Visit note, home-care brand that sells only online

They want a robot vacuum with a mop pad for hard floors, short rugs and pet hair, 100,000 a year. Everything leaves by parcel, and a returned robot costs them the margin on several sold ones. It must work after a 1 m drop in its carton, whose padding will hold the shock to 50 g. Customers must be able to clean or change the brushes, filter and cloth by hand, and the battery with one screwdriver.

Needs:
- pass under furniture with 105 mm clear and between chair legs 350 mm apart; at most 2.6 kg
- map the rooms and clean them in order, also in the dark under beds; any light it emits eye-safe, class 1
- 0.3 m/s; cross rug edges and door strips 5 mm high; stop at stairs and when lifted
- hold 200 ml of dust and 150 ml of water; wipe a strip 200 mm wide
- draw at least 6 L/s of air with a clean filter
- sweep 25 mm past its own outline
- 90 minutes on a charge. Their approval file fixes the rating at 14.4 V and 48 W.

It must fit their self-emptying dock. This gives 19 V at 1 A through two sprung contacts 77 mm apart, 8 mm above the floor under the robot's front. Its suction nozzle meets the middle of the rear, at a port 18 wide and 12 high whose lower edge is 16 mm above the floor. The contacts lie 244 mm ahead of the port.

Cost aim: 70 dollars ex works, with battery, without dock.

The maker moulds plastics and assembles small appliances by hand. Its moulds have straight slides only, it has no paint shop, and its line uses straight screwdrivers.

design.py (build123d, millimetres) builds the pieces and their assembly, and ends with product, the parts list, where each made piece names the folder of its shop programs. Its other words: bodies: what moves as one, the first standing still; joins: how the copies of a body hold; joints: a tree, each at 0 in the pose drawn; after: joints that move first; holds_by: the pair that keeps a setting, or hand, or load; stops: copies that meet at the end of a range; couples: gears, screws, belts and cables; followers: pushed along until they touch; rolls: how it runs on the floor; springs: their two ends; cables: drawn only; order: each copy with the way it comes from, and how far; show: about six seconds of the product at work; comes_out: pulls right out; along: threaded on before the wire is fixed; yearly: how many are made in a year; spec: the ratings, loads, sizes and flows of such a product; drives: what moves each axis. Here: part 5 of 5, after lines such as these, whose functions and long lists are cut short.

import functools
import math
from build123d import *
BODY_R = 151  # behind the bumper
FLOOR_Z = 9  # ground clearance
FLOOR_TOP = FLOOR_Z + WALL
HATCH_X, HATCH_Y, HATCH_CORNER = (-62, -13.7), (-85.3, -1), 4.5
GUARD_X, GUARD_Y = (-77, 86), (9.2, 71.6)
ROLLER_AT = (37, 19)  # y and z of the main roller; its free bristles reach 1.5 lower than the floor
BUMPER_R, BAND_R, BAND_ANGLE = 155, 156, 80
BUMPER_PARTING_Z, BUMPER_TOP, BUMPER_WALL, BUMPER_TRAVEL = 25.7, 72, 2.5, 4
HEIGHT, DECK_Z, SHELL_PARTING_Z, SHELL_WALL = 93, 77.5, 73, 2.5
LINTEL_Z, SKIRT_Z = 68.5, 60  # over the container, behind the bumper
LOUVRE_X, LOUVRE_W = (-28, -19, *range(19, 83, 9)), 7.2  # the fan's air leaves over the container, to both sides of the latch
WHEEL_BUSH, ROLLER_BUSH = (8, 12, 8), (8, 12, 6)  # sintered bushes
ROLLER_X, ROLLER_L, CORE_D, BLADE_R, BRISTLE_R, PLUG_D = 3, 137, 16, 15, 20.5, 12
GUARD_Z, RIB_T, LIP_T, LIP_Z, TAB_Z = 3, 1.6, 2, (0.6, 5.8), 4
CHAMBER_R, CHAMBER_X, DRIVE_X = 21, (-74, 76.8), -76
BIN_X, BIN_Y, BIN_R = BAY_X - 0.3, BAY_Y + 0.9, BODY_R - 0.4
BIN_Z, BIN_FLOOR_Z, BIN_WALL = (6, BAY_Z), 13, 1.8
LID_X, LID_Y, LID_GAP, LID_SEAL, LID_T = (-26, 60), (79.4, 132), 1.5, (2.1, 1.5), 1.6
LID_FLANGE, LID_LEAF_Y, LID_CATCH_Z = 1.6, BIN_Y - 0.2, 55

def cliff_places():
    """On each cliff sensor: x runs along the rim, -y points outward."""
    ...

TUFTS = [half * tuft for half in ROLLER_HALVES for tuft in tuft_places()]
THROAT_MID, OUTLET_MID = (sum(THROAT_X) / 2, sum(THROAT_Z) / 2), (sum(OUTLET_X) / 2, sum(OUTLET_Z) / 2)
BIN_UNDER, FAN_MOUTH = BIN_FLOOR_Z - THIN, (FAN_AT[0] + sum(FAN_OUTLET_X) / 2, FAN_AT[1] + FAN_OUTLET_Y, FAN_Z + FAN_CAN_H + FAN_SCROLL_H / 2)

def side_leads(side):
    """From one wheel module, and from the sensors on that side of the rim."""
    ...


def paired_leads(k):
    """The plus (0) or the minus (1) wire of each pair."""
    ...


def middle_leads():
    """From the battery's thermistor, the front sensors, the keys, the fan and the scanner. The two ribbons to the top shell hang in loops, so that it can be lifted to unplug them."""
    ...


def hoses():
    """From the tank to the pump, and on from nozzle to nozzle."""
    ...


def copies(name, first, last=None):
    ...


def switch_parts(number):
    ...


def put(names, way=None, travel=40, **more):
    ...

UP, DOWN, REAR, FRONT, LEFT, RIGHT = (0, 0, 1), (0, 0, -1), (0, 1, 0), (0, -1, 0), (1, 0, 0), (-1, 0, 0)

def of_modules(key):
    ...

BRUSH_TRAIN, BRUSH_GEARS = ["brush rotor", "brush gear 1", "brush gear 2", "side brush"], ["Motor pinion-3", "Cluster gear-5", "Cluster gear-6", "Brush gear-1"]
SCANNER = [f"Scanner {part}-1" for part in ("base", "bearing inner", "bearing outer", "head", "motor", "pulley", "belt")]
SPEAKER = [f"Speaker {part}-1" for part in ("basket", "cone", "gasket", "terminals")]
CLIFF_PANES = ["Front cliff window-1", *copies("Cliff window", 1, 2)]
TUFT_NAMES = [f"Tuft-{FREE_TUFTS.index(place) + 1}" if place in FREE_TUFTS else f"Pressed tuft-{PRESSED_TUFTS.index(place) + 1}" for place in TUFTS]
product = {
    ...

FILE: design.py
    # Supply
    #   Battery, 14.4 V (16.8 V full), 10 A peak: from its connector, two AWG 18 wires and a thermistor wire to J1, fuse F1 (10 A).
    #   Dock, 19 V 1 A: a wire from each charging plate to J2. Charger U7 holds 0.8 A, 16.8 V and 0 to 45 C by itself, and wakes a flat pack.
    #   Motor rail, 14.4 V, 7.5 A with every motor at its limit: switch Q1, which the controller opens on the stop key or a dropped wheel; it opens by itself while the controller resets.
    #   5 V 1 A: step-down converter U2, fed by the dock, or by the battery through Q7, which the start key closes and the controller holds; off, the pack gives under 0.1 mA.
    #   3.3 V 0.45 A: regulator U3.
    # Loads; the 12 V motors are pulsed down from the rail
    #   Wheel motors, limited to 0.64 A: H-bridges U4 and U5, six-core ribbons from J3 and J4, which also bring their encoders' two channels.
    #   Roller motor, which the controller cuts at 2.5 A: fuse F3 (3 A), Q3 with a shunt, AWG 22 pair from J5.
    #   Side brush motor, 0.15 A, which the controller cuts at 0.4 A: resettable fuse F4 (0.25 A), Q4 with a shunt, pair from J6.
    #   Fan, 2.4 A, 4.4 A as it starts: fuse F2 (4 A), its own driver, four AWG 22 wires from the 10 A socket J7 (supply, PWM, tachometer).
    #   Pump, 0.15 A: resettable fuse F5 (0.25 A), Q5, pair from J8 to the spring contacts, pair from the container's contact pins; an open circuit means no container.
    #   Scanner, 5 V 0.4 A: resettable fuse F6 (0.75 A), five-core ribbon from J9 (supply, PWM, serial data). Speaker: Q6, pair from J10.
    # Inputs of the controller U1
    #   Cliff and infrared boards: four-core ribbons to J11, J12 (sides) and J13 (front); each harness is made on the bench and laid in from above.
    #   Bumper switches: pairs to J11 and J12. Wheel drop switches, which open in the last 3 of a wheel's 20 of travel: pairs to J3 and J4. Start/stop and home keys: ribbon to J14.
    "cables": [*side_leads(1), *side_leads(-1), *paired_leads(0), *paired_leads(1), *middle_leads(), *hoses()],
    "order": [
        put("Base pan-1"), put([*copies("Charging plate", 1, 2), "Skid wire-1"], DOWN, 20), put(CLIFF_PANES, DOWN, 25), put(copies("Cliff board", 1, 3), UP, 40),
        put(["Battery foam-1", "Battery connector-1"], DOWN, 55),
        {"group": "caster", "steps": [put("Caster turret-1"), put("Caster stem-1", UP, 15)]},
        {"group": "caster roller", "steps": [put("Caster roller-1"), put("Caster pin-1", LEFT, 30)]},
        put("@caster", DOWN, 45), put("Caster clip-1", REAR, 8), put("@caster roller", DOWN, 25),
        {"group": "roller", "steps": [put("Roller half-1"), put(copies("Roller blade", 1, 2), UP, 12), put(["Drive plug-1", "Idle plug-1"], UP, 18), put("Roller half-2", UP, 18),
                                      *(put(name, place.z_axis.direction, 6) for name, place in zip(TUFT_NAMES, TUFTS)), put("Roller pin-1", LEFT, 22),
                                      put(["Roller bearing inner-1", "Roller bearing outer-1"], LEFT, 8), put("Roller end cap-1", LEFT, 8)]},
        {"group": "roller drive", "steps": [put("Roller gear case-1"), put("Roller bush-1", LEFT, 10), put(["Roller motor-1", "Roller motor shaft-1"], LEFT, 20), put(copies("Motor screw", 7, 8), RIGHT, 18),
                                            put("Roller pinion-1", RIGHT, 10), put("Short gear pin-4", RIGHT, 16), put("Roller gear-1", RIGHT, 28), put("Roller cluster-1", RIGHT, 16), put("Roller gear cover-1", RIGHT, 14)]},
        {"group": "brush housing", "steps": [put("Brush housing-1"), put("@roller drive", RIGHT, 50), put(copies("Roller case screw", 1, 2), LEFT, 14), put("Throat seal-1", REAR, 6)]},
        put("@brush housing", UP, 75), put(copies("Housing screw", 1, 3), UP, 60), put("Housing screw-4", DOWN, 20),
        *of_modules("order"),
        {"group": "brush drive", "steps": [put("Brush gear case-1"), put(["Brush motor-1", "Brush motor shaft-1"], UP, 12), put(copies("Motor screw", 5, 6), DOWN, 18), put("Motor pinion-3", DOWN, 15),
                                           put(copies("Short gear pin", 1, 3), DOWN, 15), *(put(name, DOWN, 15) for name in BRUSH_GEARS[1:]), put("Brush gear cover-1", DOWN, 22), put(copies("Brush case screw", 1, 2), DOWN, 20)]},
        put("@brush drive", UP, 70), put(copies("Brush drive screw", 1, 2), UP, 55),
        {"group": "fan", "steps": [put(["Fan motor-1", "Fan scroll-1", "Fan impeller-1"]), put("Fan cup-1", DOWN, 12), put("Fan gasket-1", UP, 6)]},
        {"group": "duct", "steps": [put("Air duct-1"), put("Duct lid-1", UP, 12), put("Outlet seal-1", REAR, 6)]},
        put("@fan", UP, 70), put("@duct", UP, 50), put(copies("Duct screw", 1, 3), UP, 50),
        *(put(switch_parts(n), UP, 55) for n in (1, 2)), put(copies("Switch screw", 1, 4), UP, 55), put("Spring contacts-1", UP, 55), put(SPEAKER, UP, 55),
        *({"group": f"sensor {n}", "steps": [put(f"Sensor hood-{n}"), put(f"Infrared board-{n}", place.y_axis.direction, 8)]} for n, place in enumerate(cliff_places(), 1)),
        *(put(f"@sensor {n}", UP, 45) for n in (1, 2, 3)),
        put("Main board-1", UP, 20), put(copies("Board screw", 1, 4), UP, 20),
        {"group": "bumper", "steps": [put("Bumper-1"), put("Infrared band-1", UP, 40)]},
        put("@bumper", UP, 65), put(copies("Bumper spring", 1, 2), UP, 55), put("Bumper strip-1", DOWN, 20), put(copies("Strip screw", 1, 6), DOWN, 25),
        {"group": "mop", "steps": [put("Mop cloth-1"), put("Cloth binding-1", UP, 6), put(copies("Hook tape", 1, 3), UP, 5), put("Mop plate-1", UP, 8)]},
        {"group": "lid", "steps": [put("Dust lid-1"), put("Lid seal-1", DOWN, 6)]},
        {"group": "container", "steps": [put("Container-1"), put("Inlet flap-1", path=[[0, 4, 0], [0, 0, 50]]), put("Emptying flap-1", path=[[0, 3, 0], [0, 0, -35]]), put(copies("Contact rivet", 1, 2), FRONT, 8), put("Pump-1", UP, 62),
                                         put(["Tank outlet-1", *copies("Drip nozzle", 1, 2), "End nozzle-1"], DOWN, 15), put("Latch spring-1", UP, 30), put("Container latch-1", UP, 25), put("Container top-1", UP, 12),
                                         put(["Filter-1", "Filter band-1"], UP, 56), put("@lid", turn={"at": [0, LID_Y[1] + LID_FLANGE, BIN_Z[1] + BIN_WALL], "axis": list(RIGHT), "angle": 5}, path=[[0, -1.5, 0], [0, 0, 18]]),
                                         put("Fill plug-1", UP, 10), put("@mop", DOWN, 18)]},
        put("@container", REAR, 85),
        {"group": "key board", "steps": [put("Key board-1"), *(put([f"Key switch-{n}", f"Key plunger-{n}"], UP, 8) for n in (1, 2))]},
        {"group": "top", "steps": [put("Top shell-1"), put("Exhaust foam-1", DOWN, 55), put("Turret cap-1", UP, 10), put(copies("Cap screw", 1, 3), DOWN, 62), put(SCANNER, DOWN, 70), put(copies("Scanner screw", 1, 4), DOWN, 50),
                                   put(copies("Button", 1, 2), DOWN, 55), put("@key board", DOWN, 50), put(copies("Key board screw", 1, 2), DOWN, 50)]},
        put("@top", UP, 55), put(copies("Shell screw", 1, 4), DOWN, 60), put("Top trim-1", UP, 22),
        {"group": "guard", "steps": [put("Brush guard-1"), put("Guard lip-1", DOWN, 10)]},
        {"group": "side brush", "steps": [put(copies("Bristle bundle", 1, 3)), put("Side brush-1", UP, 20)]},
        put("@roller", turn={"at": [DRIVE_X + ROLLER_BUSH[2] + 1.2, *ROLLER_AT], "axis": list(REAR), "angle": 8}, path=[[4.5, 0, -0.6], [0, 0, -50]]),
        put("@guard", turn={"at": [0, GUARD_Y[0], FLOOR_Z], "axis": list(RIGHT), "angle": 15}, path=[[0, 0.9, 0], [0, 0, -25]]), put("Battery-1", DOWN, 60),
        put("Battery hatch-1", turn={"at": [0, HATCH_Y[1], FLOOR_TOP], "axis": list(LEFT), "angle": 12}, path=[[0, -4.9, -1.04], [0, 0, -20]]),
        put(copies("Hatch screw", 1, 2), DOWN, 20), put("@side brush", DOWN, 20),
    ],
    "show": [
        {"move": {"scanner": 540, "fan": 1440, "side brush": -360, "roller": -720}, "seconds": 1, "steady": True},
        {"move": {"roll": 330, "scanner": 1800, "fan": 4320, "side brush": -1080, "roller": -2520}, "seconds": 2.4, "steady": True},
        {"move": {"bumper": BUMPER_TRAVEL, "scanner": 1980, "fan": 4680, "side brush": -1200, "roller": -2760}, "seconds": 0.4, "steady": True},
        {"move": {"roll": 120, "bumper": 0, "scanner": 3060, "fan": 7200, "side brush": -1800, "roller": -4320}, "seconds": 2.2, "steady": True},
    ],
    "spec": {"size": [2 * BUMPER_R, 2 * BUMPER_R, HEIGHT], "grams": 2300, "volts": 14.4, "watts": 48, "run_hours": 1.5,
             "flows": [{"of": "air", "in": [ROLLER_X + 12, ROLLER_AT[0] + 12, GUARD_Z + 3], "out": [THROAT_MID[0], BIN_Y + 1, THROAT_MID[1]], "bore": 3},
                       {"of": "air", "in": [OUTLET_MID[0], BIN_Y + 10, OUTLET_MID[1]], "out": [*FAN_MOUTH], "bore": 6},
                       {"of": "air", "in": [*FAN_MOUTH], "out": [LOUVRE_X[-3], math.sqrt(BODY_R ** 2 - LOUVRE_X[-3] ** 2), LINTEL_Z + 1], "bore": 4}]},
}
